Subject: Tender for sewer inspection crawlers

Good morning,

We are a regional water utility buying for ourselves and neighbouring councils: 200 remote-controlled camera crawlers a year. Each is a wheeled vehicle with a zoom camera, worked from a wireless handset. Please aim at EUR 15,000 for crawler and handset. Our workshops do the repairs, so wearing parts should be catalogue items.

Our sewers run from DN400 to DN2000. The camera must reach the pipe's centreline from DN400 to DN600. It must look straight at the wall and sweep round a joint again and again without unwinding. Operators need 1,500 lm of light, a scale in the picture for measuring cracks, and a view behind when reversing.

The crawler goes down a 600 mm opening on a rope, into a 1 m chamber, so it may be at most 900 mm long. With handset it may weigh 30 kg. It must clear 60 mm of deposits, drive back at 24 m/min or more, pull 100 N of cable drag, and turn on the spot on flat concrete.

It has to work with our reels. These supply 120 V DC at up to 5 A and hold the handset's receiver and the emergency stop. The cable is 120 m long and 6 mm thick, with 0.75 mm² power cores, a CAN bus, a twisted video pair and an earth. Its plug has eight poles and earth, with an M30 x 1.5 coupling. The crawler's rating is 400 W at its socket.

Protection is IP68, at 3 m of water. We leak-test with 0.5 bar of gas inside. Crews are not gentle: allow for 150 N from a hand on the camera head, a 500 N jerk on the lowering rope, and 600 N when a dead crawler is pulled out backwards.

Please tell us plainly where an offer falls short.

Kind regards,
Sewer Operations

# The design

**Wheels shaped for a round wall**

Deposits of 60 mm call for large wheels. With 200 mm wheels and a hull reaching 29 mm below the axles, 71 mm stays free. The vehicle is 290 mm wide over its tyres. A wide track helps it to turn, but a square tyre would ride on its outer corner in a small pipe. So the crest is 11 mm wide and ends 126 mm from the centre plane. From there the lugs slope to a radius of 83 mm at 145 mm.

In DN400 both edges touch almost together: √(200² − 126²) − 100 and √(200² − 145²) − 83 both put the axles about 55 mm below the pipe's centre.

**Two motors in a narrow hull**

Turning on the spot sets the drive. With 25 kg evenly spread and friction of 0.6, turning without wheelspin would take 0.6 × 245 N × 162/241 = 99 N a side. The tyres grip with only 0.6 × 123 N = 74 N, so the wheels spin as it turns, at up to 7.4 N m a side. Cable drag alone needs 5 N m a side.

A motor for each wheel would simplify the drive, but the hull is only 72 mm wide inside. Four 42 mm motors don't fit side by side, and at 114 mm long they can't lie across. Two lie end to end on the centre line. Each drives one side through a 2:1 bevel pair, and an 05B chain joins that side's axles. Each side gets 10 N m rated at 51 rpm, which is 32 m/min, and 16 N m peak.

If one wheel takes all the torque, the chain pulls 16 N m / 14.2 mm = 1.13 kN, against a breaking load of 4.4 kN. Screw-set shoes take up wear. Each pinion has two bearings of its own, so the gearbox gives torque only.

**Raising the camera without tipping it**

The camera axis must stand 55 mm above the axles in DN400 and √(300² − 126²) − 100 = 172 mm in DN600. A telescopic mast would need several sliding seals in grit. A single arm would tip the lamps as it rises. A parallelogram keeps them level on plain pivots. Links of 246 mm, swinging from −1° to 64°, give 28 to 253 mm.

The pivots are offset by 28 and 26 mm, so the links stay at least 25.5 mm apart. A hand pressing 150 N at the tilt axis, 159 mm ahead of the upper links' pins, loads each pair with 150 × 159/25.5 = 935 N. The 4 mm lower links are in compression. Each buckles at about 2.8 kN, taking its narrowest width of 16 mm.

The lift is sized for 4 kg. Lowered, that weight asks 39 N × 0.246 m = 9.6 N m, and two 80 N gas springs on a 25.5 mm lever take off 4.1 N m. The drive gives 16 N m rated. A single-start worm with a lead angle of 4.8° holds the height without a brake while its friction stays above 0.08; whether jolts make it creep is to be tested. The hand raises the static torque to (150 + 39) × 0.246 − 4.1 = 42 N m.

**A head that never unwinds**

Roll and tilt together reach every direction from straight ahead to square on the wall. Roll is endless, so the leads pass a 12-way slip ring inside the hollow spindle. Tilt covers ±90°. If the centre of a 1.8 kg head lies 10 mm off the roll axis, gravity asks 0.18 N m. The roll drive is rated at 1 N m and the tilt at 0.6 N m, which leaves room for seal drag.

Knocks would break 16 mm gearheads. The roll gear therefore slips at 1.7 N m, below the 0.6 × 41/13 = 1.89 N m that its gearhead allows. The tilt pulley slips at 1.15 N m, below 1.29 N m.

Two lasers 50 mm apart put the scale in the picture. Eighteen LEDs above and below the head light the pipe, and a small camera looks out behind.

**Water, grit and gas**

Hull, carrier and head are filled with dry gas, each through a valve of its own, so a small leak blows outwards while the gas stays above the water's 0.3 bar. At 0.5 bar the gas lifts the lid, out to its seal, with 380 × 79 mm² × 0.05 N/mm² = 1.50 kN, or 188 N on each of eight M4 screws. Each axle has two lip seals back to back, with grease between them, on a hardened land. The wheel spacer overlaps the bearing cartridge and keeps coarse grit away.

**Power at the end of 120 m**

The power cores have 5.6 Ω. At 400 W the crawler draws 4.1 A and still sees 97 V. Sending 24 V down the cable is impossible: 15 A would lose 84 V. A 500 W converter under the deck makes 24 V on board.

Few leads cross from hull to lid. They lie coiled in trays over the chains and rear gears, so the lid can rise 80 mm before it is unplugged. The head's cable is tied to an upper link.

**Made without large tools**

At 200 a year, a die for the hull would weigh on the price, and its sealing faces would need milling anyway. Hull, lid, carrier and fork are milled from 6061. Stainless steel goes where grit rubs or hooks pull. Links and small plates are laser cut. Chain guides, gear guard and handset shells are sintered in PA12, which allows trays and hooks without moulds. Only the tyre has a mould, since its lugs must be rubber bonded to the hub.

**Building it and getting back in**

Chain guides, axle units, chains and motors go into the hull first. The lid is built on the bench with lift drive, converter and drive board, then plugged in and closed. The control board hangs under a cover of its own. Carrier and links follow. The head pushes in and is held by one ring nut, and each wheel by one M8 screw.

**Check against the brief**

- DN400 to DN2000: met for fit; the smallest pipe is 2 × √(145² + 83²) = 334 mm. DN300 would need other wheels.
- Centreline, DN400 to DN600: met, up to about DN750.
- Straight view and repeated sweeps: met. Rear view: met. Scale: to be tested; the lasers have 0.1 mm of play in their bores and must be aimed parallel as they are glued.
- Light: to be tested; 18 LEDs at about 110 lm give an estimated 2,000 lm, of which lenses, glass and heat may take a quarter.
- 600 mm opening: missed on the bail alone. Nose first the crawler measures 290 x 203 mm, but the bail's hinge lies almost above the estimated centre of mass, so it hangs nearly level, 785 mm long. A second line from the tow pin must hold the tail up; it isn't in the model yet, and has to be added and tested.
- Length: met with the socket capped, 785 mm with the camera level; a tilted camera brings it to 794 mm at most. The reel's plug may reach 106 mm beyond the cap it replaces. Question to the buyer: how long is it?
- Mass: met, 25.6 kg with handset.
- 60 mm of deposits: met while driving. With the lift fully down the carrier's foot is only 43 mm above the floor. At 3° the need is only just met, with nothing left for soft tyres or sensor error, so the control holds the lift at 5° or higher while the wheels turn: 43 + 246 × (sin 5° + sin 1°) = 69 mm.
- Speed: met, 32 m/min, and 51 rpm × π × 0.166 m = 26.6 m/min on the tyres' edges in DN400.
- 100 N drag: the drive gives 200 N rated. Grip needs a friction of 0.41, to be tested.
- Turning: to be tested; at a friction of 0.6 the wheels spin, which takes up to 7.4 of the 10 N m rated.
- Reel and cable: met for voltage, cores, coupling thread and emergency stop, which cuts the supply to every drive. The plug's pole layout is needed from the buyer; the handset's link to the reel's receiver is to be tested.
- 400 W: to be tested. With every motor at its limit, 24 V × 15.4 A = 370 W, so the converter must reach 92.5 %.
- IP68: to be tested by immersion. 0.5 bar: to be tested in hull, head and carrier. Without the valve in its plate the carrier could not be tested at all. There the gas pushes with 123 × 51 mm² × 0.05 N/mm² = 314 N, or 39 N on each of eight M3 screws.
- 600 N: met. The 5 mm tow pin, even if free at both ends of its 26 mm gap, sees 600 N × 26 mm / 4 / 12.3 mm³ = 318 MPa, and A2-70 yields at 450 MPa; even one M4 screw alone would see 68 MPa.
- 500 N: to be tested. With the bail's eyes free to move sideways, the middle of a nose 6 mm wide, like the arms, would see 250 × 37/48 mm³ = 193 MPa, close to the yield of 304. A crawler hangs from it, so the nose is 8 mm wide: 250 × 37/85 mm³ = 109 MPa.
- 150 N on the head: missed in the link pins. On the lower links' base pins 470 N, 24 mm from the lid, puts 11 N m on an M6 stud, which holds only while its collar stays tight. The M8 studs of the carrier's link pins see up to 470 N × 33.5 mm = 16 N m. All of them need thicker studs and wider collars. Size, place and material have to be worked out together, because the carrier's front pins stand only 7 mm behind its face, and a collar over 14 mm wide would overhang it. In the worm wheel the key presses its keyway with 42 N m / 6 mm / 27 mm² = 260 MPa, which may exceed the yield of bronze. The keyway therefore lies in a hub of C45 steel, which yields above 300 MPa. The hub is pressed with retaining compound into a catalogue wheel bored out to 28 mm, and that joint sees only 42 N m / 14 mm / 1,319 mm² = 2.3 MPa. The wheel's teeth, at 42 N m / 22.5 mm = 1.87 kN, are still to be calculated. If the upper links' clamps slip, each link key presses with 21 N m / 6 mm / 6 mm² = 583 MPa, far above the yield of 304: the clamps must be shown to grip, or keys and link hubs lengthened.
- Catalogue wearing parts: met for bearings, seals and chains; missed for axles, lift shaft, link pins, worm, worm wheel with its hub, reworked bevel gears, roll gears, the head's neck, seal sleeves, chain shoes and tyres, and a worn tyre takes its hub with it. Question to the buyer: may these come as numbered spares from our stock?
- Price: not costed, which must be done before release. Milling, sintering, two wheel motors and catalogue drives serve it.

Still open: the lift has no hard stop and relies on its sensors. If they fail, it pulls the gas springs to their full length at the top and presses the lower links onto the front wheels' spacers at the bottom, so the upper links need stops.

Other trade-offs: the gas springs help most when raised, where the drive must pull down against them. Both clutches have narrow windows and are set one by one against a torque gauge.

The model that follows still has the M6 and M8 link pins, and they hold up its release.

design.py (build123d, millimetres) builds the pieces and their assembly, and ends with product, the parts list, where each made piece names the folder of its shop programs. Its other words: bodies: what moves as one, the first standing still; joins: how the copies of a body hold; joints: a tree, each at 0 in the pose drawn; stops: copies that meet at the end of a range; loops: pins that close a linkage; couples: gears, screws, belts and cables; rolls: how it runs on the floor; cables: drawn only; order: each copy with the way it comes from, and how far; show: about six seconds of the product at work; along: threaded on before the wire is fixed; beside: lies by the product; yearly: how many are made in a year; spec: the ratings, loads, sizes and flows of such a product; drives: what moves each axis; tools: tool points with their payload. Part 1 of 5:

FILE: design.py
"""Four-wheel pipe inspection crawler: parallelogram lift, roll-and-tilt zoom head, and its wireless handset."""
import math

from build123d import *


UP, DOWN, FRONT, REAR, LEFT, RIGHT = (0, 0, 1), (0, 0, -1), (-1, 0, 0), (1, 0, 0), (0, -1, 0), (0, 1, 0)
SIDES = (-1, 1)
ABOVE, BELOW = (Align.CENTER, Align.CENTER, Align.MIN), (Align.CENTER, Align.CENTER, Align.MAX)

# ---------------------------------------------------------------- shop standards
PITCH = {2: 0.4, 2.5: 0.45, 3: 0.5, 4: 0.7, 5: 0.8, 6: 1.0, 8: 1.25, 10: 1.5}  # ISO 261 coarse
CLEAR = {2: 2.4, 2.5: 2.9, 3: 3.4, 4: 4.5, 5: 5.5, 6: 6.6, 8: 9}  # ISO 273 medium
COUNTERBORE = {2: 4.4, 2.5: 5, 3: 6, 4: 8, 5: 9.5}
GROOVE = {1.5: (2.15, 1.15), 2: (2.8, 1.55)}  # O-ring cord: groove width, depth
ROTARY_GROOVE = (1.85, 1.28)  # for a 1.5 ring that turns: squeezed by a ninth
LEAD_IN, DOWEL_GRIP = 0.5, 0.02
AXLE_TAP, TETHER_TAP, FOOT_TAP, GLAND_TAP, PLUG_TAP = 13, 8.5, 7.5, 8.5, 5  # depths of thread

# ---------------------------------------------------------------- axes
WHEEL_R, WHEELBASE = 100, 324
AXLE_X = WHEELBASE / 2
LINK_LENGTH, LIFT_ANGLE, LIFT_LOWEST = 246, 64, -1
LOWER_PIVOT, UPPER_PIVOT = (-60, 41), (-32, 67)  # x, z from the middle between the axles
TILT_AHEAD, TILT_ANGLE, TILT_LIMIT = 124, 52, 90
BAIL_PIVOT, BAIL_ANGLE, BAIL_SWING = (-55, 83.5), -0.5, 101.9

# ---------------------------------------------------------------- hull and lid; z from the axles
HULL_FRONT, HULL_REAR, HULL_HALF, HULL_BOTTOM, HULL_TOP = -191, 199, 53, -29, 30
NOSE_OUT, NOSE_HALF, NOSE_R, HULL_CORNER, KEEL_CHAMFER = 4, 30, 10.5, 8, 2
TUB_HALF_X, TUB_HALF_Y, TUB_R, TUB_FLOOR, SEAL_OUT = 186.5, 36, 11, -24.5, 3.6
SADDLE_TOP, RIB_WIDTH, RIB_HEIGHT = -19, 8, 1.5
HULL_EARTH, EARTH_PAD, EARTH_WASHER = (181, -14, -10), (10.5, 10), 0.5
FLANGE_TOP, DECK, LID_HALF, LID_X, LID_CORNER, DECK_CHAMFER = 38, 70, 45, (-186, 192), 9, 3
CORNER_SCREWS = [(x, s * 46) for x in (-182, 189) for s in SIDES]
SIDE_SCREWS = [(x, s * 48) for x in (-107, 41) for s in SIDES]
CORNER_SCALLOP, SIDE_SCALLOP, LID_SCREW_SEAT = 8.5, 5.5, 34
BAY_HALF_X, BAY_HALF_Y, CEILING = 180, 34, 58
WAIST_X, WAIST_HALF, PILLOW_X, PILLOW_Z, BAY_R = (-104, -50), 28, (-68, 2), 45, 5.5
LEAD_WAY_TOP, LEAD_CLIP, LEAD_CLIP_Y, LEAD_CLIPS = 36.5, (5.2, 8, 1), 29.8, [(45, -1), (85, -1), (45, 1)]  # bore, width and band of a clip; x and side of each
HATCH_X, HATCH_HALF, HATCH_TOP, HATCH_CORNER = (-68, 130), 33, 88, 5
OPENING_X, OPENING_HALF, HATCH_SEAL_OUT = (-59, 120), 19, 3.2
COVER_THICK, COVER_FLAT, COVER_SLOPE, COVER_SEAT = 14.5, 13.7, 30, 2.5
COVER_ROOF = [(HATCH_X[0], 10), (-5, COVER_THICK), (HATCH_X[1], 7.5)]  # x and height of its front, its crest and its rear
COVER_SCREWS = [(-62 + 62 * k, s * 27.5) for k in range(4) for s in SIDES]
WHEEL_RELIEF = (34, 20, 5)
VALVE_X, VALVE_THREAD = 165, 8
VALVE_RELIEF = (18, 2)  # lets the gas past the converter
REAR_EYE_Z, REAR_EYE_D, EARTH_AT = 49, 16, (174.5, 22)
CABLE_BLOCK_X, CABLE_BLOCK_Y, CABLE_BLOCK_HIGH, BLOCK_CORNER = (-92, -68.5), (-19, 31), 18, 3
CABLE_WELL, CABLE_WELL_D, GLAND_Z, GLAND_BORE, BLOCK_ROOF = (-80, -3), 11, 11.5, 6, 3
CABLE_BLOCK_SCREWS = [(-86, -14.5), (-80, 11), (-86, 26)]
AUX_X, AUX_Y, AUX_HIGH, AUX_SOCKET_Z = (-176, -146), (14, 41), 27, 19.5
AUX_WELL, AUX_WELL_D, AUX_SCREWS, AUX_SCREW_SUNK = (-160, 28), 9, [(-168.5, 30.5), (-153, 21.5)], 3.2
AUX_SEAL, AUX_MIDDLE = (25, 22, 5, 1.5), (sum(AUX_X) / 2, sum(AUX_Y) / 2)
TETHER_LENGTH, TETHER_HALF, TETHER_Z, TETHER_BORE, TETHER_CHAMFER = 59, 25, 5, 16, 4
TETHER_SPAN, TETHER_SCREWS = (-17, 29), [(s * 18.5, TETHER_Z + t * 12) for s in SIDES for t in SIDES]
TOW_X, TOW_Z, TOW_PIN, TOW_POCKET = 24, 25, 5, (22, 26, 14.5)
LINER_BORE, LINER_FLANGE_D, LINER_FLANGE = 14, 18, (44.2, 48.8)  # shut in by the socket
SOCKET_THREAD, CAP_D, CAP_LENGTH, CAP_THREAD = 20, 39, 35, 30  # M20 x 1.5 and M30 x 1.5 of the tether socket
BAIL_Y, BAIL_BAR, BAIL_NOSE_BAR, BAIL_THICK, BAIL_RUN, BAIL_NECK, BAIL_LENGTH, BAIL_NOSE = 37.1, 6, 8, 8, 230, 252, 279, 14
BAIL_EYE_D, BAIL_KINK, BAIL_RISE, BAIL_WASHER, BAIL_REST_X, BAIL_REST_D = 14, 50, 5, 0.5, 118, 8
BAIL_SEAM, BAIL_EYE_BORE, BAIL_PIN, BAIL_PIN_SUNK, BAIL_PIN_THREAD = 210, 6.2, (6, 12), 4.3, (4, 5)  # each eye has 0.6 of play to either side, for the weldment's width

# ---------------------------------------------------------------- axle and wheel; measured outward from the centre plane
CARTRIDGE_D, CARTRIDGE_IN, FLANGE_D, FLANGE_THICK, FLANGE_PCD = 38, 34.5, 53, 4, 46
SNOUT_D, SNOUT_END, CARTRIDGE_RING, CARTRIDGE_WEB_D = 36, 77, 47.5, 24
AXLE_BEARING, AXLE_BEARING_AT, LIP_SEAL = (15, 32, 9), (37, 53), (15, 26, 7)  # 6002
AXLE_IN, AXLE_END, AXLE_STUB_D, AXLE_COLLAR, AXLE_LAND_D = 11, 125, 12, 19, 14.97
STUB_KEY, STUB_KEY_AT, WHEEL_KEY, WHEEL_KEY_AT = (4, 22), 24, (5, 25), 94  # DIN 6885 A
SPACER_D, SPACER_IN, LABYRINTH_D, LABYRINTH_END, DRAIN_D, DRAIN_AT = 47, 61, 38, 79, 4, 68
TYRE_IN, TYRE_WIDTH, HUB_D, RIM_BORE, WEB_SPAN = 115, 30, 142, 126, (123, 134)
HUB_HOLES, HUB_HOLE_D, HUB_HOLE_R, HUB_SCREW_R, HUB_DOWEL, HUB_SCREW_SEAT = 6, 24, 42, 17.5, 5, 130
LUGS, LUG_WIDTH, CREST_WIDTH, LUG_EDGE_R, CARCASS_R, CARCASS_EDGE_R = 30, 8, 11, 83, 93, 75

# ---------------------------------------------------------------- wheel drive
BEVEL_MODULE, BEVEL_TEETH, BEVEL_FACE, BEVEL_BACK = 1.5, (15, 30), 7, 26.6
PINION_BEARING, PINION_WASHER, PINION_COLLAR, PINION_KEY, PINION_KEY_AT = (17, 30, 7), 1.5, 20, (3, 14), 10.5  # 6903
CHAIN_Y, CHAIN_PITCH, SPROCKET_TEETH, SPROCKET_THICK, SPROCKET_TIP = 28, 8, 11, 2.8, 16.2  # ISO 606 05B
CHAIN_HUB_D, BEVEL_HUB_D, BEVEL_STEP = 19, 21, 3  # under the chain no hub is larger than ISO 606 allows, so the bevel gear's is stepped
MOTOR_FACE, MOTOR_D, MOTOR_LENGTH, MOTOR_PILOT, MOTOR_PCD, MOTOR_SHAFT = 118, 42, 114, 25, 35, 10
MOTOR_COLLAR, MOTOR_COLLAR_AT, MOTOR_TAP, MOTOR_SHAFT_OUT = (14, 3), -6, 8, 18.5
PINION_SEAT_D = PINION_BEARING[1] - 0.01  # N7
BRACKET_THICK, BRACKET_HALF, BRACKET_TOP, BRACKET_SCREW_AT, BRACKET_SCREW_SEAT = 19, 23, 31, (4.5, 19.5), 26
WING_HALF, WING_THICK = 33.5, 7
CHAIN_OUT, SHOE_SIZE, SHOE_SEAT, SHOE_LUG, TENSIONER_SCREW = 17.8, (25, 12.4, 6), 3, 2, (6, 30)
GUIDE_HALF, RAIL_HALF, GUIDE_IN, GUIDE_WALL, GUIDE_PLAY = 108, 140, 21, 1.5, 0.2
TRAY_FLOOR, TRAY_RIM, TRAY_BACK, TRAY_HOOKS, TRAY_HOOK = 20, 26, 33.5, (-30, 0, 30), (10, 7)
GUARD_Z, GUARD_LEDGE, DUCT_FRONT, DUCT_Y = 25, (5, 30), 171, (-21.5, 6)

# ---------------------------------------------------------------- lift drive
WORM_MODULE, WORM_WHEEL_TEETH, WORM_PITCH_D, WORM_LENGTH, WORM_WHEEL_WIDTH = 1.5, 30, 18, 22, 15
WORM_WHEEL_D, WORM_RIM_BORE, GASH_R = 50, 28, 14
WORM_DROP = (WORM_MODULE * WORM_WHEEL_TEETH + WORM_PITCH_D) / 2
WORM_LEAD = math.pi * WORM_MODULE
WORM_ANGLE = math.degrees(math.atan(WORM_MODULE / WORM_PITCH_D))
WORM_BEARING, WORM_SPAN, WORM_NECK, TANG, TANG_D = (12, 24, 6), 20, 15, (4, 7), 10  # 7901, angular contact
WORM_END, WORM_TIP, WORM_ROOT = WORM_SPAN + WORM_BEARING[2], WORM_PITCH_D + 2 * WORM_MODULE, WORM_PITCH_D - 2.4 * WORM_MODULE
WORM_SHIM = (17, 24, 0.5)  # DIN 988; chosen at assembly from 0.3 to 0.9, for an end float under 0.05
BOX_X, BOX_HALF, BOX_Z, EAR_HALF, EAR_Z, BOX_SLOT = (-30, WORM_END + WORM_SHIM[2] + 2), 16.5, (-14, 15), 27.5, (-7, 9.5), (39.6, 16.4)
EAR_LIP, EAR_SCREW_SUNK = (33, 2), 2.5
EAR_SCREWS = [(x, s * 22.6) for x in (-21, 18) for s in SIDES]
LIFT_MOTOR_D, LIFT_MOTOR_LENGTH, LIFT_MOTOR_SCREW_Y = 28, 82, 18.5
MAGNET_R, SWITCH_REACH = 17.5, 3.5  # a switch trips when the magnet is this far short of its middle
SWITCH_X = round(MAGNET_R * math.sin(math.radians(LIFT_ANGLE - LIFT_LOWEST) / 2) + SWITCH_REACH, 1)
POT_Y, POT_SCREWS, SWITCH_SCREWS = -13, [(s * 16, -12.5) for s in SIDES], [(s * SWITCH_X, 13) for s in SIDES]
WORM_HUB_D, WORM_HUB_END, WORM_KEY, WORM_KEY_AT = 20, 18, (4, 22), 5  # DIN 6885 A
WORM_SET_SCREW, WORM_SET_AT, WORM_DIMPLE = (3, 6), 12.5, (3.1, 1.5)
SHAFT_D, SHAFT_KEY = 12, (4, 8)

# ---------------------------------------------------------------- lift
LIFT_CAP_D, LIFT_CAP_END, LIFT_CAP_PCD, BAIL_SLOT = 38, 52, 28, 8
LIFT_SPIGOT_D, LIFT_SPIGOT_IN, LIFT_BUSH, LIFT_SEAL = 18, 26, (12, 14, 10), (12, 19, 5)
UPPER_Y, UPPER_THICK, UPPER_WEB, UPPER_HUB_R, UPPER_EYE_R, UPPER_BAR = 59, 10, 7, 12, 11, 15
UPPER_STEPS, CLAMP_LUG, CLAMP_Z, CLAMP_SLIT, LUG_CHAMFER = (24, 192), (-9, 7, 18), 13.5, 2, 2
LOWER_Y, LOWER_THICK, LOWER_EYE_R, LOWER_BELLY = 67, 4, 8, 11
PIN_D, PIN_COLLAR, PIN_FLATS, BUSH_D, BUSH_FLANGE = 8, 11, 9, 10, (15, 1)
BASE_STUD, CARRIER_STUD, STUD_RELIEF = (6, 9), (8, 11), 2  # thread and length
GAS_FOOT, GAS_HEAD, GAS_Y, GAS_EYE, GAS_TUBE = (-90, 46), (-202, -6), 52.5, (6, 10.6), 108
GAS_FREE, GAS_STROKE = 208, 70  # eye to eye, and stroke: some is left at both ends of the lift, so the spring is not its stop
HEAD_CABLE_AT, TIES, TIE_BAND = (-UPPER_Y + 1.5, 4.5), (-100, -150), (4.5, 1)  # y, z and x on the left upper link

# ---------------------------------------------------------------- carrier; x from its front face, z from the roll axis
CARRIER_DEEP, CARRIER_HALF, LAMP_Z, LAMP_SIZE, LOWER_LAMP_DEEP, LOBE_FILLET = 55, 35.5, 54, (91, 33), 28, 5.5
FRONT_PIN = (7, 9)
REAR_PIN = tuple(f + u - b for f, u, b in zip(FRONT_PIN, UPPER_PIVOT, LOWER_PIVOT))
LAMP_PITCH, LAMP_WELL, LAMP_WELL_DEEP, BEZEL_THICK, LAMP_GLASS, LAMP_LED_R, LAMP_LEG_R = 28, 22, 6.5, 8, (23, 2), 5.8, 8.8
LAMP_SEAL_R, LAMP_WIRE_R, LAMP_WIRE_D, LAMP_WIRE_ANGLE, LAMP_SCREW_SEAT = 14.2, 9, 3, 30, 12
LAMP_LENS_D, LAMP_SPACER, LAMP_RING, LAMP_RING_GAP = 20, (21, 3), 20, 1.1  # the 1.5 cord is squeezed by 0.4, and its stack strays by 0.23 at most
ROOM_SIZE, ROOM_DEEP, ROOM_R, DRIVER_BAY, STEM_BOSS, ROOM_SEAL_OUT = (46, 118), 12, 5.5, 13, 34, 2.4
PLATE_SIZE, PLATE_THICK, PLATE_CORNER = (68, 134), 8, 11
PLATE_SCREWS = [(s * 29.8, z) for z in (-55, -28, 28, 55) for s in SIDES]
STEM_D, STEM_END, CLOCK_PIN, CLOCK_PIN_R, NUT_D, NUT_THICK = 24, 76, 3, 19, 40, 10
CLOCK_PIN_OUT, NUT_SLEEVE_D, NUT_SLEEVE_BORE, NUT_PLAY = 10, 29, 24.4, 0.4
NECK_WELL_D, NECK_SUNK = 46, 31  # the neck's bearings lie inside the carrier
PLUG_FLANGE, PLUG_IN, PLUG_SCREW_R, PLUG_SCREW_ANGLES = (21.5, 2), 12, 8.7, (0, 150)  # uneven, so that the plug goes on one way only
PLUG_SEAT_D, PLUG_RING_AT = 12.7, -6
TAIL_X, TAIL_COVER = (85, 108), 4
TAIL_ROOM, TAIL_ROOM_Z, TAIL_FLOOR = (26, 46, 8), -7.5, 5
TAIL_OUTLINE, TAIL_CROWN = [(17, -37), (31, -19), (31, 8), (0, 39)], 22
BRIDGE_HALF, BRIDGE_TOP, BRIDGE_SCREWS, BRIDGE_WAY = 16, -21.5, [(s * 8, -29) for s in SIDES], (0, -28)
BRIDGE_SEAL, BRIDGE_SEAL_Z = (27, 11, 5.5, 1.5), -29.2
TAIL_SCREWS = [(s * y, z) for y, z in ((15.5, -33.5), (27.7, -16), (27.7, 6)) for s in SIDES] + [(0, 26.7)]
PLATE_GLAND, PLATE_VALVE = (-14, 49), (14, 49)
HEAD_SOCKET_D, SOCKET_FLAT, SOCKET_FLANGE, SOCKET_NUT = 16, 7, (24, 3), (19, 3)
FOOT_AT, FOOT_THREAD = (11, 26, -LAMP_Z - LAMP_SIZE[1] / 2), 5

# ---------------------------------------------------------------- head; x from the tilt axis
FORK_HALF, FORK_HIGH, FORK_REAR, FORK_REAR_R, DOME_HIGH, DOME_HALF = 39, 23, 94, 30.5, 31.5, 30.5
FORK_GAP, FORK_STEP, BRIDGE_FACE, FORK_FILLET, DOME_BLEND = 28, 18, 37, 3.2, 7.2
FIN_GROOVES, FIN_FIRST, FIN_PITCH, FIN_GROOVE, FIN_CUTTER, FIN_SWEEP = 5, 48, 5, (2, 1.5), 20, 26
HEAD_VALVE_X, HEAD_VALVE_SEAT, HEAD_VALVE, CHEEK_END, FRONT_PLATE_THICK = 78, 30, (10, 11), 46, 3
FRONT_PLATE_SCREWS = [(s * 11, t * 27) for s in SIDES for t in SIDES]
FORK_BORE, CHEEK_POCKET_D, CHEEK_SEAL_R, CHEEK_FLOOR, CHEEK_ROOF, MOTOR_WELL_D, MOTOR_WELL_Y = 46, 31, 17.2, 36, 44.2, 30, 32
CHEEK_SCREWS, CHEEK_SCREW_SEAT = [(x, s * z) for x, z in ((-13, 15.3), (62, 15.3)) for s in SIDES], 43
TILT_BEARING, TRUNNION_D, TRUNNION_BORE, TRUNNION_IN, TRUNNION_SLOT = (12, 21, 5), 12, 7, 21.5, (2, 1.5)  # 6801
TRUNNION_THREAD, TRUNNION_RELIEF, TRUNNION_SEAT_D, TRUNNION_PILOT, TRUNNION_RING_AT, DRIVE_TRUNNION_BORE = (10, 0.75), 1.3, 12.03, 1, 28.45, 4
TRUNNION_GROOVE = (0.25, 1.1)  # depth and width for DIN 471 12 x 1
SEAL_SLEEVE_D, SEAL_SLEEVE_BORE, SEAL_SLEEVE_END = 16, 12.1, 30.7
PULLEY_TEETH, BELT_PITCH, BELT_SPAN, BELT_TAKE_UP, BELT_WIDE, PULLEY_Y, PULLEY_WIDE = (14, 30), 3, 48.9, 0.5, 6, 37, 6.4
CLUTCH_SEAT_D, CLUTCH_FLATS, CLUTCH_PITCH, CLUTCH_NUT = 10, 8, 0.75, (13, 2.5)  # both slip clutches
CLUTCH_D, CLUTCH_BORE, CLUTCH_DISC, CLUTCH_WASHER, LINING = 20, 10.2, 0.5, 0.8, 0.5  # disc spring DIN 2093 C 20
NUT_WASHER_D = 18.5  # the roll pinion passes it on its way in
SUPPORT_WASHER_D = 27  # the lugs of the neck's circlip turn round it
TILT_SHIM, TILT_SPRING, PULLEY_WEB, ROLL_SHIM, ROLL_SPRING = 0.3, 0.82, 1.5, 1, 0.95  # the springs' fitted heights
TILT_MAGNET_Z, TILT_MOTOR_DROP, TILT_PLATE_HOLES = -11, 3, [(-7, 10), (10.5, -1)]  # the tilt motor crosses under the roll motor
MINI_D, MINI_LENGTH, MINI_SPARE, MINI_PILOT, MINI_SCREW_R, MINI_TAP, MINI_PLATE = 16, 58, 1.5, 7, 6, 4.5, 2  # gearhead 26, motor 25, encoder 7
MINI_SHAFT, MINI_SHAFT_OUT, MINI_FLAT, MINI_FLAT_FROM = 3, 11.5, 0.5, 3
NECK_D = 44
NECK_IN, NECK_SEAT_D, NECK_FLANGE, NECK_PCD, NECK_ROOT, NECK_END = 82, 48, (58, 4), 53, (47, 98.5), 150
NECK_SEAL_D, SPINDLE_COLLAR, ROLL_BEARING, ROLL_BEARING_AT = 33, 4, (25, 37, 7), (121, 136)  # 6805
ROLL_MODULE, ROLL_TEETH, ROLL_SHIFT, ROLL_BACKLASH, ROLL_FACE = 0.5, (13, 41), 0.5, (0.02, 0.08), (5.6, 6)  # pinion and gear
ROLL_OFFSET, ROLL_MOTOR_AT = ROLL_MODULE * sum(ROLL_TEETH) / 2, BRIDGE_FACE + MINI_SPARE + MINI_LENGTH
ROLL_BUSH, ROLL_SHANK_D, ROLL_PLATE_END, ROLL_PLATE_SCREW_R, NUT_RECESS, ROTOR_WAY_D = (5, MINI_PILOT, 10), 4.98, 109, 20.6, (17, 4.5), 8
SLIP_RING_D, SLIP_ROTOR_D, SLIP_RING_AT, SLIP_RING_LENGTH, SLIP_RING_SCREW, SPINDLE_NOSE, SPINDLE_NOSE_BORE = 12.5, 5.5, 122, 20, (3, 6), 106, 6
HEAD_BOARD_X, HEAD_BOARD_HALF, HEAD_BOARD_LIFT, HEAD_BOARD_SCREWS, BOARD_FLOOR = 12.5, 15, 0.3, [(44, -11), (55, 9)], 33.5
HEAD_WAY, HEAD_WAY_D = (54.5, -8.5), 9  # passes the plugs
BARREL_D, BARREL_FLAT, BARREL_FLAT_END, BEZEL_D, BEZEL_SPAN = 62, 27.6, 25, 65, (36, 52)
BEZEL_RIM_D, BEZEL_RIM = 58.6, 0.4
BARREL_BORE, BARREL_FLOOR, BARREL_MOUTH, BARREL_LEDGE, BARREL_END = 44, -17, 55, 34, 43.5
BEZEL_SEAT, BEZEL_RING_AT, BEZEL_SCREW_AT, BEZEL_DIMPLE = 60, 40.5, 38, 0.8
RING_R, RING_SLOT, RING_LEDS, RING_PITCH, RING_FLOOR, LASER_D, WINDOW_D, WINDOW = 25, 7.4, 5, 15, 45, 4, 30, (36, 3)
RING_WAY, RING_WINDOW, RING_BOND, LASER_BODY_D, LASER_SEAT = 5.2, 2, 0.4, 3.3, 2
WINDOW_AT, WINDOW_THREAD, WINDOW_RELIEF, WINDOW_RING, GASKET, GASKET_FREE = 47, (38, 0.5), (47.2, 48.1), 1.5, 0.5, 0.6
ZOOM_SCREW, ZOOM_LENS_D, ZOOM_PLATE_SCREW_R, ZOOM_WAY_D = 11.5, 24, 24.5, 8

# ---------------------------------------------------------------- boards
BOARD_THICK, THIN_BOARD, STANDOFF = 1.6, 1.0, 4
DRIVE_BOARD_X, DRIVE_BOARD_SIZE, DRIVE_BOARD_HOLES = -133, (88, 54), (80, 46)
CONTROL_BOARD_X, CONTROL_BOARD_SIZE, CONTROL_BOARD_HOLES = 58, (116, 35), (106, 26)
BRICK_X, BRICK_SIZE, BRICK_SCREWS = 150, (37, 58, 13), [(-13, -23.6), (13, 23.6)]
BRIDGE_X, GAP_PAD, GAP_PAD_FREE = -128, (26, 32), 5  # squeezed by a fifth
RING_BOARD_D, LAMP_BOARD_D = (30, 56), 21.6
DRIVE_PLUGS = {"left motor": (-96, -10), "right motor": (-96, 10), "supply": (-110, -20.5), "head power": (-107, 7), "head signals": (-107, -5.5), "lift motor": (-107, 20), "control": (-151, 21.5), "accessory": (-173, 10)}
CONTROL_PLUGS = {"potentiometer": (14, -8), "limits": (14, 6), "drive": (90, 12), "tether": (111, 0), "rear camera": (84, -12)}
HEAD_PLUGS = {"camera": (18, 7.5), "light ring": (17.5, -7), "slip ring": (50.5, 1.5), "roll motor": (59, 1), "tilt motor": (46.5, 10)}
HANDSET_PLUGS = {"cell": (44, -8), "button": (16, 36), "socket": (-16, 36)}

# ---------------------------------------------------------------- handset
HANDSET_AT, HANDSET_TURN, HANDSET_SEAM, HANDSET_HIGH, SHELL_WALL, HANDSET_EDGE = (66, -230), -31, 15, 30, 2.5, 2
HANDSET_RIM = (4, 1)
HANDSET_OUTLINE, HANDSET_ROUND = [(40, 60), (60, 40), (98, 37), (104, 8), (95, -21), (76, -36), (58, -63)], 12
STICKS, KNOBS, PADS = ([(s * x, y) for s in SIDES] for x, y in ((71, 2), (32, 34), (42, -40)))
STICK_D, KNOB_D, PAD_D = 28, 18, 30
INDICATORS = [(-27 + 18 * k, 5) for k in range(4)]
HANDSET_POSTS = [(s * x, y) for x, y in ((48, 24), (66, -24), (14, -46)) for s in SIDES]
HANDSET_BOARD = [(36, 48), (54, 31), (88, 24), (88, -18), (68, -31), (52, -56)]
STRAP_EYE, STRAP_AT, STRAP_TURN, HANDSET_PORTS = (74, -52), (86, -329), -80, (0, -22)


# ================================================================ features
def ring_of(r, count, start=0.0):
    return [(r * math.cos(a), r * math.sin(a)) for a in (math.radians(start + 360 * k / count) for k in range(count))]


def on(way, at, points):
    """Points of a face that is square to way, at that coordinate."""
    k = [abs(v) for v in way].index(1)
    return [(*p[:k], at, *p[k:]) for p in points]


def seat(point, way, x_dir=None):
    return Location(Plane(origin=point, z_dir=way, x_dir=x_dir))


def mirrored(points):
    return [*points, *((-x, y) for x, y in reversed(points) if x)]


def mid(span):
    return (span[0] + span[1]) / 2


def wide(span):
    return abs(span[1] - span[0])


def half_section(*corners):
    """Half the section of a turned piece from corners (radius, z); a third number chamfers that corner."""
    points = []
    for before, here, after in zip(corners[-1:] + corners[:-1], corners, corners[1:] + corners[:1]):
        p = Vector(*here[:2])
        points += [p + (Vector(*q[:2]) - p).normalized() * here[2] for q in (before, after)] if len(here) > 2 else [p]
    with BuildSketch(Plane.XZ) as section:
        with BuildLine():
            Polyline(*points, close=True)
        make_face()
    return section.sketch


def notch(r, z, depth, width):
    """Corners of a groove that starts at z in a turned face of radius r."""
    return (r, z), (r - depth, z), (r - depth, z + width), (r, z + width)


def ring_notch(r, z, cord=1.5):
    return notch(r, z, GROOVE[cord][1], GROOVE[cord][0])


def rotary_notch(r, z):
    return notch(r, z, ROTARY_GROOVE[1], ROTARY_GROOVE[0])


def drill(points, way, d, depth, lead_in=0.0):
    with Locations(*(seat(p, way) for p in points)):
        Cylinder(d / 2, depth, align=BELOW, mode=Mode.SUBTRACT)
        if lead_in:
            Cone(d / 2, d / 2 + lead_in, lead_in, align=BELOW, mode=Mode.SUBTRACT)


def tap(points, way, d, depth, pitch=None):
    """A blind thread, with two pitches of drilled hole under it."""
    pitch = pitch or PITCH[d]
    drill(points, way, round(d - pitch + 0.001, 2 if d < 3 else 1), depth + 2 * pitch)
    drill(points, way, d, depth)


def stud_hole(points, way, d, length):
    tap(points, way, d, length + math.ceil(3 * PITCH[d]) / 2)


def counterbore(points, way, d, depth, through):
    drill(points, way, CLEAR[d], through)
    drill(points, way, COUNTERBORE[d], depth)


def countersink(points, way, d, through):
    drill(points, way, CLEAR[d], through, (2.24 * d - CLEAR[d]) / 2)


def seal_groove(plane, length, width, radius, cord):
    """An O-ring groove in a face, round a rounded rectangle or a circle."""
    gap, depth = GROOVE[cord]
    with BuildSketch(plane) as groove:
        for side, mode in ((1, Mode.ADD), (-1, Mode.SUBTRACT)):
            if length == width == 2 * radius:
                Circle(radius + side * gap / 2, mode=mode)
            elif width == 2 * radius:
                SlotOverall(length + side * gap, width + side * gap, mode=mode)
            else:
                RectangleRounded(length + side * gap, width + side * gap, radius + side * gap / 2, mode=mode)
    extrude(groove.sketch, amount=-depth, mode=Mode.SUBTRACT)


def ring_groove(point, way, bore, cord=1.5):
    seal_groove(Plane(origin=point, z_dir=way), bore + cord, bore + cord, (bore + cord) / 2, cord)


KEY_DEPTH = {3: 1.8, 4: 2.5, 5: 3.0}  # DIN 6885, in the shaft


def key_seat(d, key, z):
    """A keyseat on the -x side of a shaft."""
    with BuildSketch(Plane.YZ.offset(KEY_DEPTH[key[0]] - d / 2)) as slot:
        with Locations((0, z)):
            SlotOverall(key[1] + 0.2, key[0], rotation=90)
    extrude(slot.sketch, amount=-key[0], mode=Mode.SUBTRACT)


def keyway_top(d, width):
    return d / 2 + width - KEY_DEPTH[width] + 0.2


def keyway(d, width, turn=0):
    """A keyway through a hub, on its -x side or turned from there."""
    Box(keyway_top(d, width), width, 400, rotation=(0, 0, turn), align=(Align.MAX, Align.CENTER, Align.CENTER), mode=Mode.SUBTRACT)


def flank(module, teeth, shift, backlash, root, tip, steps=5):
    """(radius, half angle of the tooth) from root to tip, for a 20 degree involute."""
    alpha, r = math.radians(20), module * teeth / 2
    base, involute = r * math.cos(alpha), lambda a: math.tan(a) - a
    half = (module * (math.pi / 2 + 2 * shift * math.tan(alpha)) - backlash) / 2 / r + involute(alpha)
    start = max(base, root)
    radii = [root] * (root < base) + [start + (tip - start) * (k / steps) ** 1.5 for k in range(steps + 1)]
    return [(q, half - involute(math.acos(min(base / q, 1)))) for q in radii]


def gear_outline(module, teeth, shift=0.0, backlash=0.06):
    """An involute gear with a tooth on +x."""
    r = module * teeth / 2 + shift * module
    side = flank(module, teeth, shift, backlash, r - 1.25 * module, r + module)
    point = lambda q, a: (q * math.cos(a), q * math.sin(a))
    with BuildSketch() as gear:
        with BuildLine():
            for k in range(teeth):
                a, b = 2 * math.pi * k / teeth, 2 * math.pi * (k + 1) / teeth
                rise, fall = [point(q, a - h) for q, h in side], [point(q, a + h) for q, h in side[::-1]]
                Spline(*rise)
                RadiusArc(rise[-1], fall[0], -side[-1][0])
                Spline(*fall)
                RadiusArc(fall[-1], point(side[0][0], b - side[0][1]), -side[0][0])
        make_face()
    return gear.sketch


def d_section(d, flat):
    """A circle with a flat that far along +x."""
    with BuildSketch() as section:
        Circle(d / 2)
        with Locations((flat, 0)):
            Rectangle(d, d, align=(Align.MIN, Align.CENTER), mode=Mode.SUBTRACT)
    return section.sketch


def d_bore():
    """A bore for the flatted shaft of a head motor, with room for retaining compound."""
    return d_section(MINI_SHAFT + 0.05, MINI_SHAFT / 2 - MINI_FLAT + 0.04)


def outline_of(points, radius):
    with BuildSketch() as shape:
        Polygon(*points, align=None)
        fillet(shape.vertices(), radius)
    return shape.sketch


def corners_at(sketch, test):
    return [v for v in sketch.vertices() if test(round(v.X, 3), round(v.Y, 3))]


# ================================================================ hull
HULL_SEAL = (2 * (TUB_HALF_X + SEAL_OUT), 2 * (TUB_HALF_Y + SEAL_OUT), TUB_R + SEAL_OUT, 2)
HATCH_SEAL = (wide(OPENING_X) + 2 * HATCH_SEAL_OUT, 2 * (OPENING_HALF + HATCH_SEAL_OUT), BAY_R + HATCH_SEAL_OUT, 1.5)
BRACKET_X = MOTOR_FACE + BRACKET_THICK / 2
BRACKET_HOLES = [(t * BRACKET_SCREW_AT[0], s * BRACKET_SCREW_AT[1]) for t in SIDES for s in SIDES]
BRACKET_SCREWS = [(t * BRACKET_X + x, y) for t in SIDES for x, y in BRACKET_HOLES]
LEAD_CLIP_SCREWS = [(x, s * (LEAD_CLIP_Y - LEAD_CLIP[0] - 1.5)) for x, s in LEAD_CLIPS]
FLANGE_SCREWS = ring_of(FLANGE_PCD / 2, 4, 45)
LIFT_CAP_SCREWS = ring_of(LIFT_CAP_PCD / 2, 4, 45)
WORM_AT = (UPPER_PIVOT[0], 0, UPPER_PIVOT[1] - WORM_DROP)
BAIL_REST_AT = (BAIL_REST_X, round(BAIL_PIVOT[1] + BAIL_RISE + (BAIL_REST_X - BAIL_PIVOT[0]) * math.tan(math.radians(BAIL_ANGLE)) - (BAIL_THICK + BAIL_REST_D) / 2, 2))


def grid(x, size):
    return [(x + s * size[0] / 2, t * size[1] / 2) for s in SIDES for t in SIDES]


def hull_outline():
    side = [(HULL_FRONT - NOSE_OUT, NOSE_HALF), (HULL_FRONT, NOSE_HALF + NOSE_OUT), (HULL_FRONT, HULL_HALF), (HULL_REAR, HULL_HALF)]
    with BuildSketch() as plan:
        Polygon(*((x, -y) for x, y in side), *reversed(side), align=None)
        fillet(corners_at(plan, lambda x, y: abs(y) == HULL_HALF), HULL_CORNER)
        fillet(corners_at(plan, lambda x, y: abs(abs(y) - NOSE_HALF - NOSE_OUT) < 0.01), NOSE_R)
    return plan.sketch


def make_hull():
    with BuildPart() as hull:
        extrude(Pos(0, 0, HULL_BOTTOM) * hull_outline(), amount=HULL_TOP - HULL_BOTTOM)
        chamfer(hull.edges().group_by(Axis.Z)[0], KEEL_CHAMFER)
        with BuildSketch(Plane.XY.offset(HULL_TOP)):
            RectangleRounded(2 * TUB_HALF_X, 2 * TUB_HALF_Y, TUB_R)
        extrude(amount=TUB_FLOOR - HULL_TOP, mode=Mode.SUBTRACT)
        with Locations(*((s * (BRACKET_X + 0.25), 0, TUB_FLOOR) for s in SIDES)):  # saddles between the chains, and their guide ribs
            Box(BRACKET_THICK - 0.5, 2 * BRACKET_HALF, SADDLE_TOP - TUB_FLOOR, align=ABOVE)
            Box(BRACKET_THICK - 0.5, RIB_WIDTH, SADDLE_TOP - TUB_FLOOR + RIB_HEIGHT, align=ABOVE)
        with Locations((TUB_HALF_X - EARTH_PAD[0] / 2, HULL_EARTH[1], TUB_FLOOR)):  # earth pad, masked from the anodising
            Box(*EARTH_PAD, HULL_EARTH[2] - TUB_FLOOR, align=ABOVE)
        fillet([e for e in hull.edges().filter_by(Axis.Z) if abs(e.center().X - TUB_HALF_X) < 0.01 and e.length < 20], BAY_R)
        seal_groove(Plane.XY.offset(HULL_TOP), *HULL_SEAL)
        tap(on(UP, HULL_TOP, CORNER_SCREWS + SIDE_SCREWS), UP, 4, 9.5)
        tap(on(UP, SADDLE_TOP, BRACKET_SCREWS) + [HULL_EARTH], UP, 4, 6.2)
        for s in SIDES:
            way = (0, s, 0)
            drill(on(way, s * HULL_HALF, [(-AXLE_X, 0), (AXLE_X, 0)]), way, CARTRIDGE_D, HULL_HALF - CARTRIDGE_IN + 2, 2 * LEAD_IN)
            tap(on(way, s * HULL_HALF, [(t * AXLE_X + x, z) for t in SIDES for x, z in FLANGE_SCREWS]), way, 4, 7.5)
        drill([(HULL_REAR, 0, TETHER_Z)], REAR, TETHER_BORE, HULL_REAR - TUB_HALF_X + 1)
        tap(on(REAR, HULL_REAR, TETHER_SCREWS), REAR, 4, TETHER_TAP)
    return hull.part


def hatch_outline():
    with BuildSketch() as plan:
        with Locations((mid(HATCH_X), 0)):
            Rectangle(wide(HATCH_X), 2 * HATCH_HALF)
        chamfer(plan.vertices(), HATCH_CORNER)
    return plan.sketch


def make_lid():
    with BuildPart() as lid:
        with BuildSketch(Plane.XY.offset(HULL_TOP)):
            with Locations((mid(LID_X), 0)):
                Rectangle(wide(LID_X), 2 * LID_HALF)
        extrude(amount=DECK - HULL_TOP)
        chamfer(lid.edges().filter_by(Axis.Z), LID_CORNER)
        chamfer(lid.edges().group_by(Axis.Z)[-1], DECK_CHAMFER)
        extrude(Pos(0, 0, HULL_TOP) * hull_outline(), amount=FLANGE_TOP - HULL_TOP)
        drill(on(UP, DECK, CORNER_SCREWS), UP, 2 * CORNER_SCALLOP, DECK - FLANGE_TOP)
        drill(on(UP, DECK, SIDE_SCREWS), UP, 2 * SIDE_SCALLOP, DECK - FLANGE_TOP)
        counterbore(on(UP, FLANGE_TOP, CORNER_SCREWS + SIDE_SCREWS), UP, 4, FLANGE_TOP - LID_SCREW_SEAT, FLANGE_TOP - HULL_TOP)
        extrude(Pos(0, 0, DECK) * hatch_outline(), amount=HATCH_TOP - DECK)
        with BuildSketch(Plane.XY.offset(HULL_TOP)):  # at full width under the waist, as a way for the lid's own leads
            RectangleRounded(2 * BAY_HALF_X, 2 * BAY_HALF_Y, TUB_R)
        extrude(amount=LEAD_WAY_TOP - HULL_TOP, mode=Mode.SUBTRACT)
        for (x0, x1), half, bottom, top in ((WAIST_X, WAIST_HALF, LEAD_WAY_TOP, PILLOW_Z), ((WAIST_X[0], PILLOW_X[1]), WAIST_HALF, PILLOW_Z, CEILING)):
            with BuildSketch(Plane.XY.offset(bottom)) as bay:
                RectangleRounded(2 * BAY_HALF_X, 2 * BAY_HALF_Y, TUB_R)
                with Locations(*((mid((x0, x1)), s * BAY_HALF_Y) for s in SIDES)):
                    Rectangle(x1 - x0, 2 * (BAY_HALF_Y - half), mode=Mode.SUBTRACT)
                if top == CEILING:
                    with Locations(*((mid(PILLOW_X), s * BAY_HALF_Y) for s in SIDES)):
                        Rectangle(wide(PILLOW_X), 2 * (BAY_HALF_Y - OPENING_HALF), mode=Mode.SUBTRACT)
                fillet(corners_at(bay, lambda x, y: x in (x0, x1) and abs(y) == BAY_HALF_Y or x == PILLOW_X[0] and abs(y) == half), BAY_R)
            extrude(amount=top - bottom, mode=Mode.SUBTRACT)
        with BuildSketch(Plane.XY.offset(HATCH_TOP)):
            with Locations((mid(OPENING_X), 0)):
                RectangleRounded(wide(OPENING_X), 2 * OPENING_HALF, BAY_R)
        extrude(amount=CEILING - HATCH_TOP, mode=Mode.SUBTRACT)
        seal_groove(Plane(origin=(mid(OPENING_X), 0, HATCH_TOP)), *HATCH_SEAL)
        tap(on(UP, HATCH_TOP, COVER_SCREWS), UP, 3, 6.5)
        drill(on(UP, DECK, [CABLE_WELL]), UP, CABLE_WELL_D, DECK - CEILING)
        tap(on(UP, DECK, CABLE_BLOCK_SCREWS), UP, 3, 8)
        drill(on(UP, DECK, [AUX_WELL]), UP, AUX_WELL_D, DECK - CEILING)
        counterbore(on(DOWN, CEILING, AUX_SCREWS), DOWN, 3, AUX_SCREW_SUNK, DECK - CEILING)
        drill([(VALVE_X, 0, DECK)], UP, VALVE_THREAD, DECK - CEILING)
        drill([(VALVE_X, 0, CEILING)], DOWN, *VALVE_RELIEF)
        drill([(LID_X[1], 0, REAR_EYE_Z)], REAR, REAR_EYE_D, LID_X[1] - BAY_HALF_X)  # M16 x 1 for the rear camera
        tap(on(DOWN, CEILING, [EARTH_AT]), DOWN, 4, 6.5)  # its seat is masked from the anodising
        tap(on(DOWN, CEILING, grid(DRIVE_BOARD_X, DRIVE_BOARD_HOLES) + [(BRICK_X + x, y) for x, y in BRICK_SCREWS] + LEAD_CLIP_SCREWS), DOWN, 3, 8)
        tap(on(DOWN, PILLOW_Z, [(WORM_AT[0] + x, y) for x, y in EAR_SCREWS]), DOWN, 4, 7.5)
        for s in SIDES:
            way = (0, s, 0)
            drill(on(way, s * HULL_HALF, [UPPER_PIVOT]), way, LIFT_CAP_D + 0.4, HULL_HALF - HATCH_HALF)
            drill(on(way, s * HATCH_HALF, [UPPER_PIVOT]), way, LIFT_SPIGOT_D, HATCH_HALF - OPENING_HALF, LEAD_IN)
            tap(on(way, s * HATCH_HALF, [(UPPER_PIVOT[0] + x, UPPER_PIVOT[1] + z) for x, z in LIFT_CAP_SCREWS]), way, 3, 7)
            drill(on(way, s * HULL_HALF, [LOWER_PIVOT]), way, PIN_COLLAR + 1, HULL_HALF - LID_HALF)
            stud_hole(on(way, s * LID_HALF, [LOWER_PIVOT]), way, *BASE_STUD)
            tap(on(way, s * LID_HALF, [GAS_FOOT]), way, 5, 10)
            drill(on(way, s * HATCH_HALF, [BAIL_PIVOT]), way, BAIL_PIN[0], BAIL_PIN_SUNK)  # the screw's shoulder carries the crawler
            stud_hole(on(way, s * (HATCH_HALF - BAIL_PIN_SUNK), [BAIL_PIVOT]), way, *BAIL_PIN_THREAD)
            tap(on(way, s * HATCH_HALF, [BAIL_REST_AT]), way, 4, 7.5)
    return lid.part


def make_deck_cover():
    eaves = COVER_THICK - (HATCH_HALF + 1 - COVER_FLAT) * math.tan(math.radians(COVER_SLOPE))
    with BuildPart() as cover:
        extrude(hatch_outline(), amount=COVER_THICK)
        with BuildSketch(Plane.YZ):
            Polygon(*mirrored([(HATCH_HALF + 1, 0), (HATCH_HALF + 1, eaves), (COVER_FLAT, COVER_THICK)]), align=None)
        extrude(amount=wide(HATCH_X), both=True, mode=Mode.INTERSECT)
        with BuildSketch(Plane.XZ):
            Polygon((HATCH_X[0], 0), (HATCH_X[1], 0), *reversed(COVER_ROOF), align=None)
        extrude(amount=HATCH_HALF, both=True, mode=Mode.INTERSECT)
        counterbore(on(UP, COVER_THICK, COVER_SCREWS), UP, 3, COVER_THICK - COVER_SEAT, COVER_THICK)
        with BuildSketch():  # room for the worm wheel
            with Locations((UPPER_PIVOT[0], 0)):
                RectangleRounded(*WHEEL_RELIEF[:2], BAY_R)
        extrude(amount=WHEEL_RELIEF[2], mode=Mode.SUBTRACT)
        tap(on(DOWN, 0, grid(CONTROL_BOARD_X, CONTROL_BOARD_HOLES)), DOWN, 3, 5.5)
    return cover.part


def deck_block(xs, ys, high, well, well_d):
    with BuildSketch() as plan:
        with Locations((mid(xs), mid(ys))):
            RectangleRounded(wide(xs), wide(ys), BLOCK_CORNER)
    extrude(plan.sketch, amount=high)
    drill([(*well, 0)], DOWN, well_d, high - BLOCK_ROOF)


def make_cable_block():
    with BuildPart() as block:
        deck_block(CABLE_BLOCK_X, CABLE_BLOCK_Y, CABLE_BLOCK_HIGH, CABLE_WELL, CABLE_WELL_D)
        ring_groove((*CABLE_WELL, 0), DOWN, CABLE_WELL_D + 2)
        drill(on(UP, CABLE_BLOCK_HIGH, CABLE_BLOCK_SCREWS), UP, CLEAR[3], CABLE_BLOCK_HIGH)
        tap([(CABLE_BLOCK_X[0], CABLE_WELL[1], GLAND_Z)], FRONT, 10, GLAND_TAP, 1)  # M10 x 1 for the cable seal
    return block.part


def make_accessory_block():
    with BuildPart() as block:
        deck_block(AUX_X, AUX_Y, AUX_HIGH, AUX_WELL, AUX_WELL_D)
        chamfer(block.edges().group_by(Axis.Z)[-1], 1)
        seal_groove(Plane(origin=(*AUX_MIDDLE, 0), x_dir=REAR, z_dir=DOWN), *AUX_SEAL)
        tap(on(DOWN, 0, AUX_SCREWS), DOWN, 3, 9)
        drill([(AUX_X[1], AUX_WELL[1], AUX_SOCKET_Z)], REAR, 8, AUX_X[1] - AUX_WELL[0])  # M8 x 1 for the socket
    return block.part


def make_tether_block():
    with BuildPart() as block:
        with BuildSketch(Plane.YZ) as section:
            with Locations((0, mid(TETHER_SPAN))):
                Rectangle(2 * TETHER_HALF, wide(TETHER_SPAN))
            chamfer(corners_at(section, lambda y, z: z < 0), TETHER_CHAMFER)
        extrude(amount=TETHER_LENGTH)
        drill([(TETHER_LENGTH, 0, TETHER_Z)], REAR, TETHER_BORE, TETHER_LENGTH)
        tap([(TETHER_LENGTH, 0, TETHER_Z)], REAR, SOCKET_THREAD, 12, 1.5)
        counterbore(on(REAR, TETHER_LENGTH, TETHER_SCREWS), REAR, 4, TETHER_LENGTH - 43, TETHER_LENGTH)
        ring_groove((0, 0, TETHER_Z), FRONT, TETHER_BORE + 4)
        with BuildSketch(Plane.XY.offset(TETHER_SPAN[1])):
            with Locations((TOW_X, 0)):
                RectangleRounded(*TOW_POCKET[:2], BAY_R)
        extrude(amount=-TOW_POCKET[2], mode=Mode.SUBTRACT)
        drill([(TOW_X, -TETHER_HALF, TOW_Z)], LEFT, TOW_PIN - DOWEL_GRIP, 2 * TETHER_HALF)
    return block.part


def make_tether_cap():
    r, t = CAP_D / 2, CAP_THREAD / 2
    with BuildPart() as cap:
        revolve(half_section((t, 0, 1), (r - 1.5, 0, 0.5), (r - 1.5, 12), (r, 13.5), (r, CAP_LENGTH, 2), (0, CAP_LENGTH), (0, 21), (t + 0.3, 21), (t + 0.3, 18), (t, 18)), Axis.Z)
    return cap.part

def make_bail():
    """The nose that joins both arms. Folded, the arms lie on two rests; swung over, the bail leans on the carrier, far from its eyes."""
    with BuildPart() as bail:
        with BuildSketch(Plane.XY.offset(BAIL_RISE)) as plan:
            with BuildLine():
                side = [(BAIL_SEAM - BAIL_BAR, BAIL_Y), (BAIL_RUN, BAIL_Y), (BAIL_NECK, BAIL_NOSE), (BAIL_LENGTH, BAIL_NOSE)]
                FilletPolyline(*side, *((x, -y) for x, y in reversed(side)), radius=11)
                offset(amount=BAIL_NOSE_BAR / 2, kind=Kind.INTERSECTION)
            make_face()
            with Locations((BAIL_SEAM, 0)):
                Rectangle(4 * BAIL_BAR, 4 * BAIL_Y, align=(Align.MAX, Align.CENTER), mode=Mode.SUBTRACT)
            chamfer(corners_at(plan, lambda x, y: x == BAIL_SEAM), (BAIL_NOSE_BAR - BAIL_BAR) / 2)  # down to the arms' width
        extrude(amount=BAIL_THICK / 2, both=True)
    return bail.part


def bail_arm_outline():
    """From its round eye it climbs with the cover's roof to the crest."""
    half, line = BAIL_THICK / 2, [(0, 0), (BAIL_KINK, BAIL_RISE), (BAIL_SEAM, BAIL_RISE)]
    with BuildSketch(Plane.XZ) as side:
        Polygon(*((x, z - half) for x, z in line), *((x, z + half) for x, z in reversed(line)), align=None)
        Circle(BAIL_EYE_D / 2)
        fillet(corners_at(side, lambda x, z: 0 < x < BAIL_EYE_D), 4)
        fillet(corners_at(side, lambda x, z: x == BAIL_KINK), 50)
    return side.sketch


def make_bail_arm():
    with BuildPart() as arm:
        extrude(bail_arm_outline(), amount=BAIL_BAR / 2, both=True)
        drill([(0, -BAIL_BAR / 2, 0)], LEFT, BAIL_EYE_BORE, BAIL_BAR)
    return arm.part


# ================================================================ wheels and their drive
AXLE_SEAL_AT = SNOUT_END - 2 * LIP_SEAL[2]


def make_axle_cartridge():
    r, seat_r, seal_r, flange = CARTRIDGE_D / 2 - 0.015, AXLE_BEARING[1] / 2, LIP_SEAL[1] / 2, HULL_HALF + FLANGE_THICK
    shoulder = AXLE_BEARING_AT[1] + AXLE_BEARING[2]
    with BuildPart() as cartridge:
        revolve(half_section((seat_r, CARTRIDGE_IN, 0.3), (r, CARTRIDGE_IN, 1), *ring_notch(r, CARTRIDGE_RING), (r, HULL_HALF), (FLANGE_D / 2, HULL_HALF), (FLANGE_D / 2, flange, LEAD_IN),
                             (SNOUT_D / 2, flange), (SNOUT_D / 2, SNOUT_END, 1), (seal_r, SNOUT_END, LEAD_IN), (seal_r, AXLE_SEAL_AT), (CARTRIDGE_WEB_D / 2, AXLE_SEAL_AT),
                             (CARTRIDGE_WEB_D / 2, shoulder), (seat_r, shoulder), *notch(seat_r, AXLE_BEARING_AT[0], -0.85, -1.3)), Axis.Z)
        drill(on(UP, flange, FLANGE_SCREWS), UP, CLEAR[4], FLANGE_THICK)
    return cartridge.part


def make_axle():
    """The seal land is hardened and ground, a little under the bearing seat so that the bearing passes it."""
    r, stub, collar = AXLE_BEARING[0] / 2, AXLE_STUB_D / 2 - 0.01, (AXLE_BEARING_AT[0] + AXLE_BEARING[2], AXLE_BEARING_AT[1])
    with BuildPart() as axle:
        revolve(half_section((0, AXLE_IN), (stub, AXLE_IN, LEAD_IN), (stub, AXLE_BEARING_AT[0]), (r, AXLE_BEARING_AT[0], LEAD_IN), (r, collar[0]), (AXLE_COLLAR / 2, collar[0]), (AXLE_COLLAR / 2, collar[1]),
                             (r, collar[1]), (r, AXLE_SEAL_AT - 1), (AXLE_LAND_D / 2, AXLE_SEAL_AT - 0.5), (AXLE_LAND_D / 2, AXLE_END, 1), (0, AXLE_END)), Axis.Z)
        tap([(0, 0, AXLE_END)], UP, 8, AXLE_TAP)
        key_seat(AXLE_STUB_D, STUB_KEY, STUB_KEY_AT)
        key_seat(AXLE_BEARING[0], WHEEL_KEY, WHEEL_KEY_AT)
    return axle.part


HUB_SCREWS, HUB_DOWELS = ring_of(HUB_SCREW_R, 3, 90), ring_of(HUB_SCREW_R, 3, 30)


def make_wheel_spacer():
    r, bore = SPACER_D / 2 - 0.02, AXLE_BEARING[0] / 2
    with BuildPart() as spacer:
        revolve(half_section((LABYRINTH_D / 2, SPACER_IN, LEAD_IN), (r, SPACER_IN, 1), (r, AXLE_END, LEAD_IN), (bore, AXLE_END), (bore, LABYRINTH_END, LEAD_IN), (LABYRINTH_D / 2, LABYRINTH_END)), Axis.Z)
        keyway(AXLE_BEARING[0], WHEEL_KEY[0])
        tap(on(UP, AXLE_END, HUB_SCREWS), UP, 5, 12.5)
        drill(on(UP, AXLE_END, HUB_DOWELS), UP, HUB_DOWEL - DOWEL_GRIP, 9)
        drill([(0, SPACER_D / 2, DRAIN_AT)], RIGHT, DRAIN_D, SPACER_D)
    return spacer.part


def make_wheel_hub():
    r, rim, out = HUB_D / 2, RIM_BORE / 2, TYRE_IN + TYRE_WIDTH
    with BuildPart() as hub:
        revolve(half_section((CLEAR[8] / 2, AXLE_END), (SPACER_D / 2, AXLE_END), (SPACER_D / 2, WEB_SPAN[0], LEAD_IN), (rim, WEB_SPAN[0], 2), (rim, TYRE_IN, 1), (r, TYRE_IN), (r, out),
                             (rim, out, 1), (rim, WEB_SPAN[1], 2), (CLEAR[8] / 2, WEB_SPAN[1], (2.24 * 8 - CLEAR[8]) / 2)), Axis.Z)
        drill(on(UP, WEB_SPAN[1], ring_of(HUB_HOLE_R, HUB_HOLES)), UP, HUB_HOLE_D, wide(WEB_SPAN), 1)
        counterbore(on(UP, WEB_SPAN[1], HUB_SCREWS), UP, 5, WEB_SPAN[1] - HUB_SCREW_SEAT, wide(WEB_SPAN))
        drill(on(UP, WEB_SPAN[1], HUB_DOWELS), UP, HUB_DOWEL + 0.1, wide(WEB_SPAN))
    return hub.part


def make_tyre():
    r, crest, out = HUB_D / 2, TYRE_IN + CREST_WIDTH, TYRE_IN + TYRE_WIDTH
    with BuildPart() as tyre:
        with BuildSketch(Plane.XY.offset(TYRE_IN)):
            with PolarLocations(mid((r, WHEEL_R)) + 1, LUGS):
                Rectangle(WHEEL_R - r, LUG_WIDTH)
        extrude(amount=TYRE_WIDTH)
        revolve(half_section((r, TYRE_IN), (WHEEL_R, TYRE_IN), (WHEEL_R, crest), (LUG_EDGE_R, out), (r, out)), Axis.Z, mode=Mode.INTERSECT)
        revolve(half_section((r, TYRE_IN), (CARCASS_R, TYRE_IN), (CARCASS_R, crest), (CARCASS_EDGE_R, out), (r, out)), Axis.Z)
    return tyre.part


MOTOR_SCREWS = ring_of(MOTOR_PCD / 2, 4, 45)
PINION_SHOULDER, PINION_JOURNAL = AXLE_X - MOTOR_FACE - BRACKET_THICK, 2 * PINION_BEARING[2] + PINION_WASHER


def make_motor_bracket():
    """Carries the motor, the pinion's two bearings, and on its wings the screws that tension the chains."""
    face = BRACKET_THICK / 2
    with BuildPart() as bracket:
        with BuildSketch(Plane.YZ):
            wing = BRACKET_TOP - WING_THICK
            Polygon(*mirrored([(BRACKET_HALF, SADDLE_TOP), (BRACKET_HALF, wing), (WING_HALF, wing), (WING_HALF, BRACKET_TOP)]), align=None)
            with Locations((0, SADDLE_TOP)):
                Rectangle(RIB_WIDTH + 0.2, 2 * RIB_HEIGHT + 0.6, mode=Mode.SUBTRACT)
        extrude(amount=face, both=True)
        drill([(face, 0, 0)], REAR, MOTOR_PILOT, BRACKET_THICK, LEAD_IN)
        drill([(-face, 0, 0)], FRONT, PINION_SEAT_D, PINION_JOURNAL, 0.3)
        drill(on(FRONT, -face, MOTOR_SCREWS), FRONT, CLEAR[3], BRACKET_THICK)
        counterbore(on(UP, BRACKET_TOP, BRACKET_HOLES), UP, 4, BRACKET_TOP - BRACKET_SCREW_SEAT, BRACKET_TOP - SADDLE_TOP)
        drill([(0, s * CHAIN_Y, BRACKET_TOP) for s in SIDES], UP, TENSIONER_SCREW[0], WING_THICK)
    return bracket.part


def make_chain_tensioner():
    """A shoe that slides between bracket and hull, with a lug on either side of the bracket. Screwed down by 16, the two shoes of a chain take up a whole pitch."""
    (length, width, high), middle = SHOE_SIZE, (BRACKET_HALF + TUB_HALF_Y - SHOE_LUG) / 2 - CHAIN_Y
    with BuildPart() as shoe:
        with Locations((0, middle, 0)):
            Box(length, width + SHOE_LUG, high, align=ABOVE)
        chamfer(shoe.edges().group_by(Axis.Z)[0].filter_by(Axis.Y), 3)
        with Locations((0, middle - width / 2, 0)):
            Box(BRACKET_THICK + 2 * GUIDE_PLAY, SHOE_LUG, high, align=ABOVE, mode=Mode.SUBTRACT)
        drill([(0, 0, high)], UP, TENSIONER_SCREW[0] + 0.1, high - SHOE_SEAT)
    return shoe.part
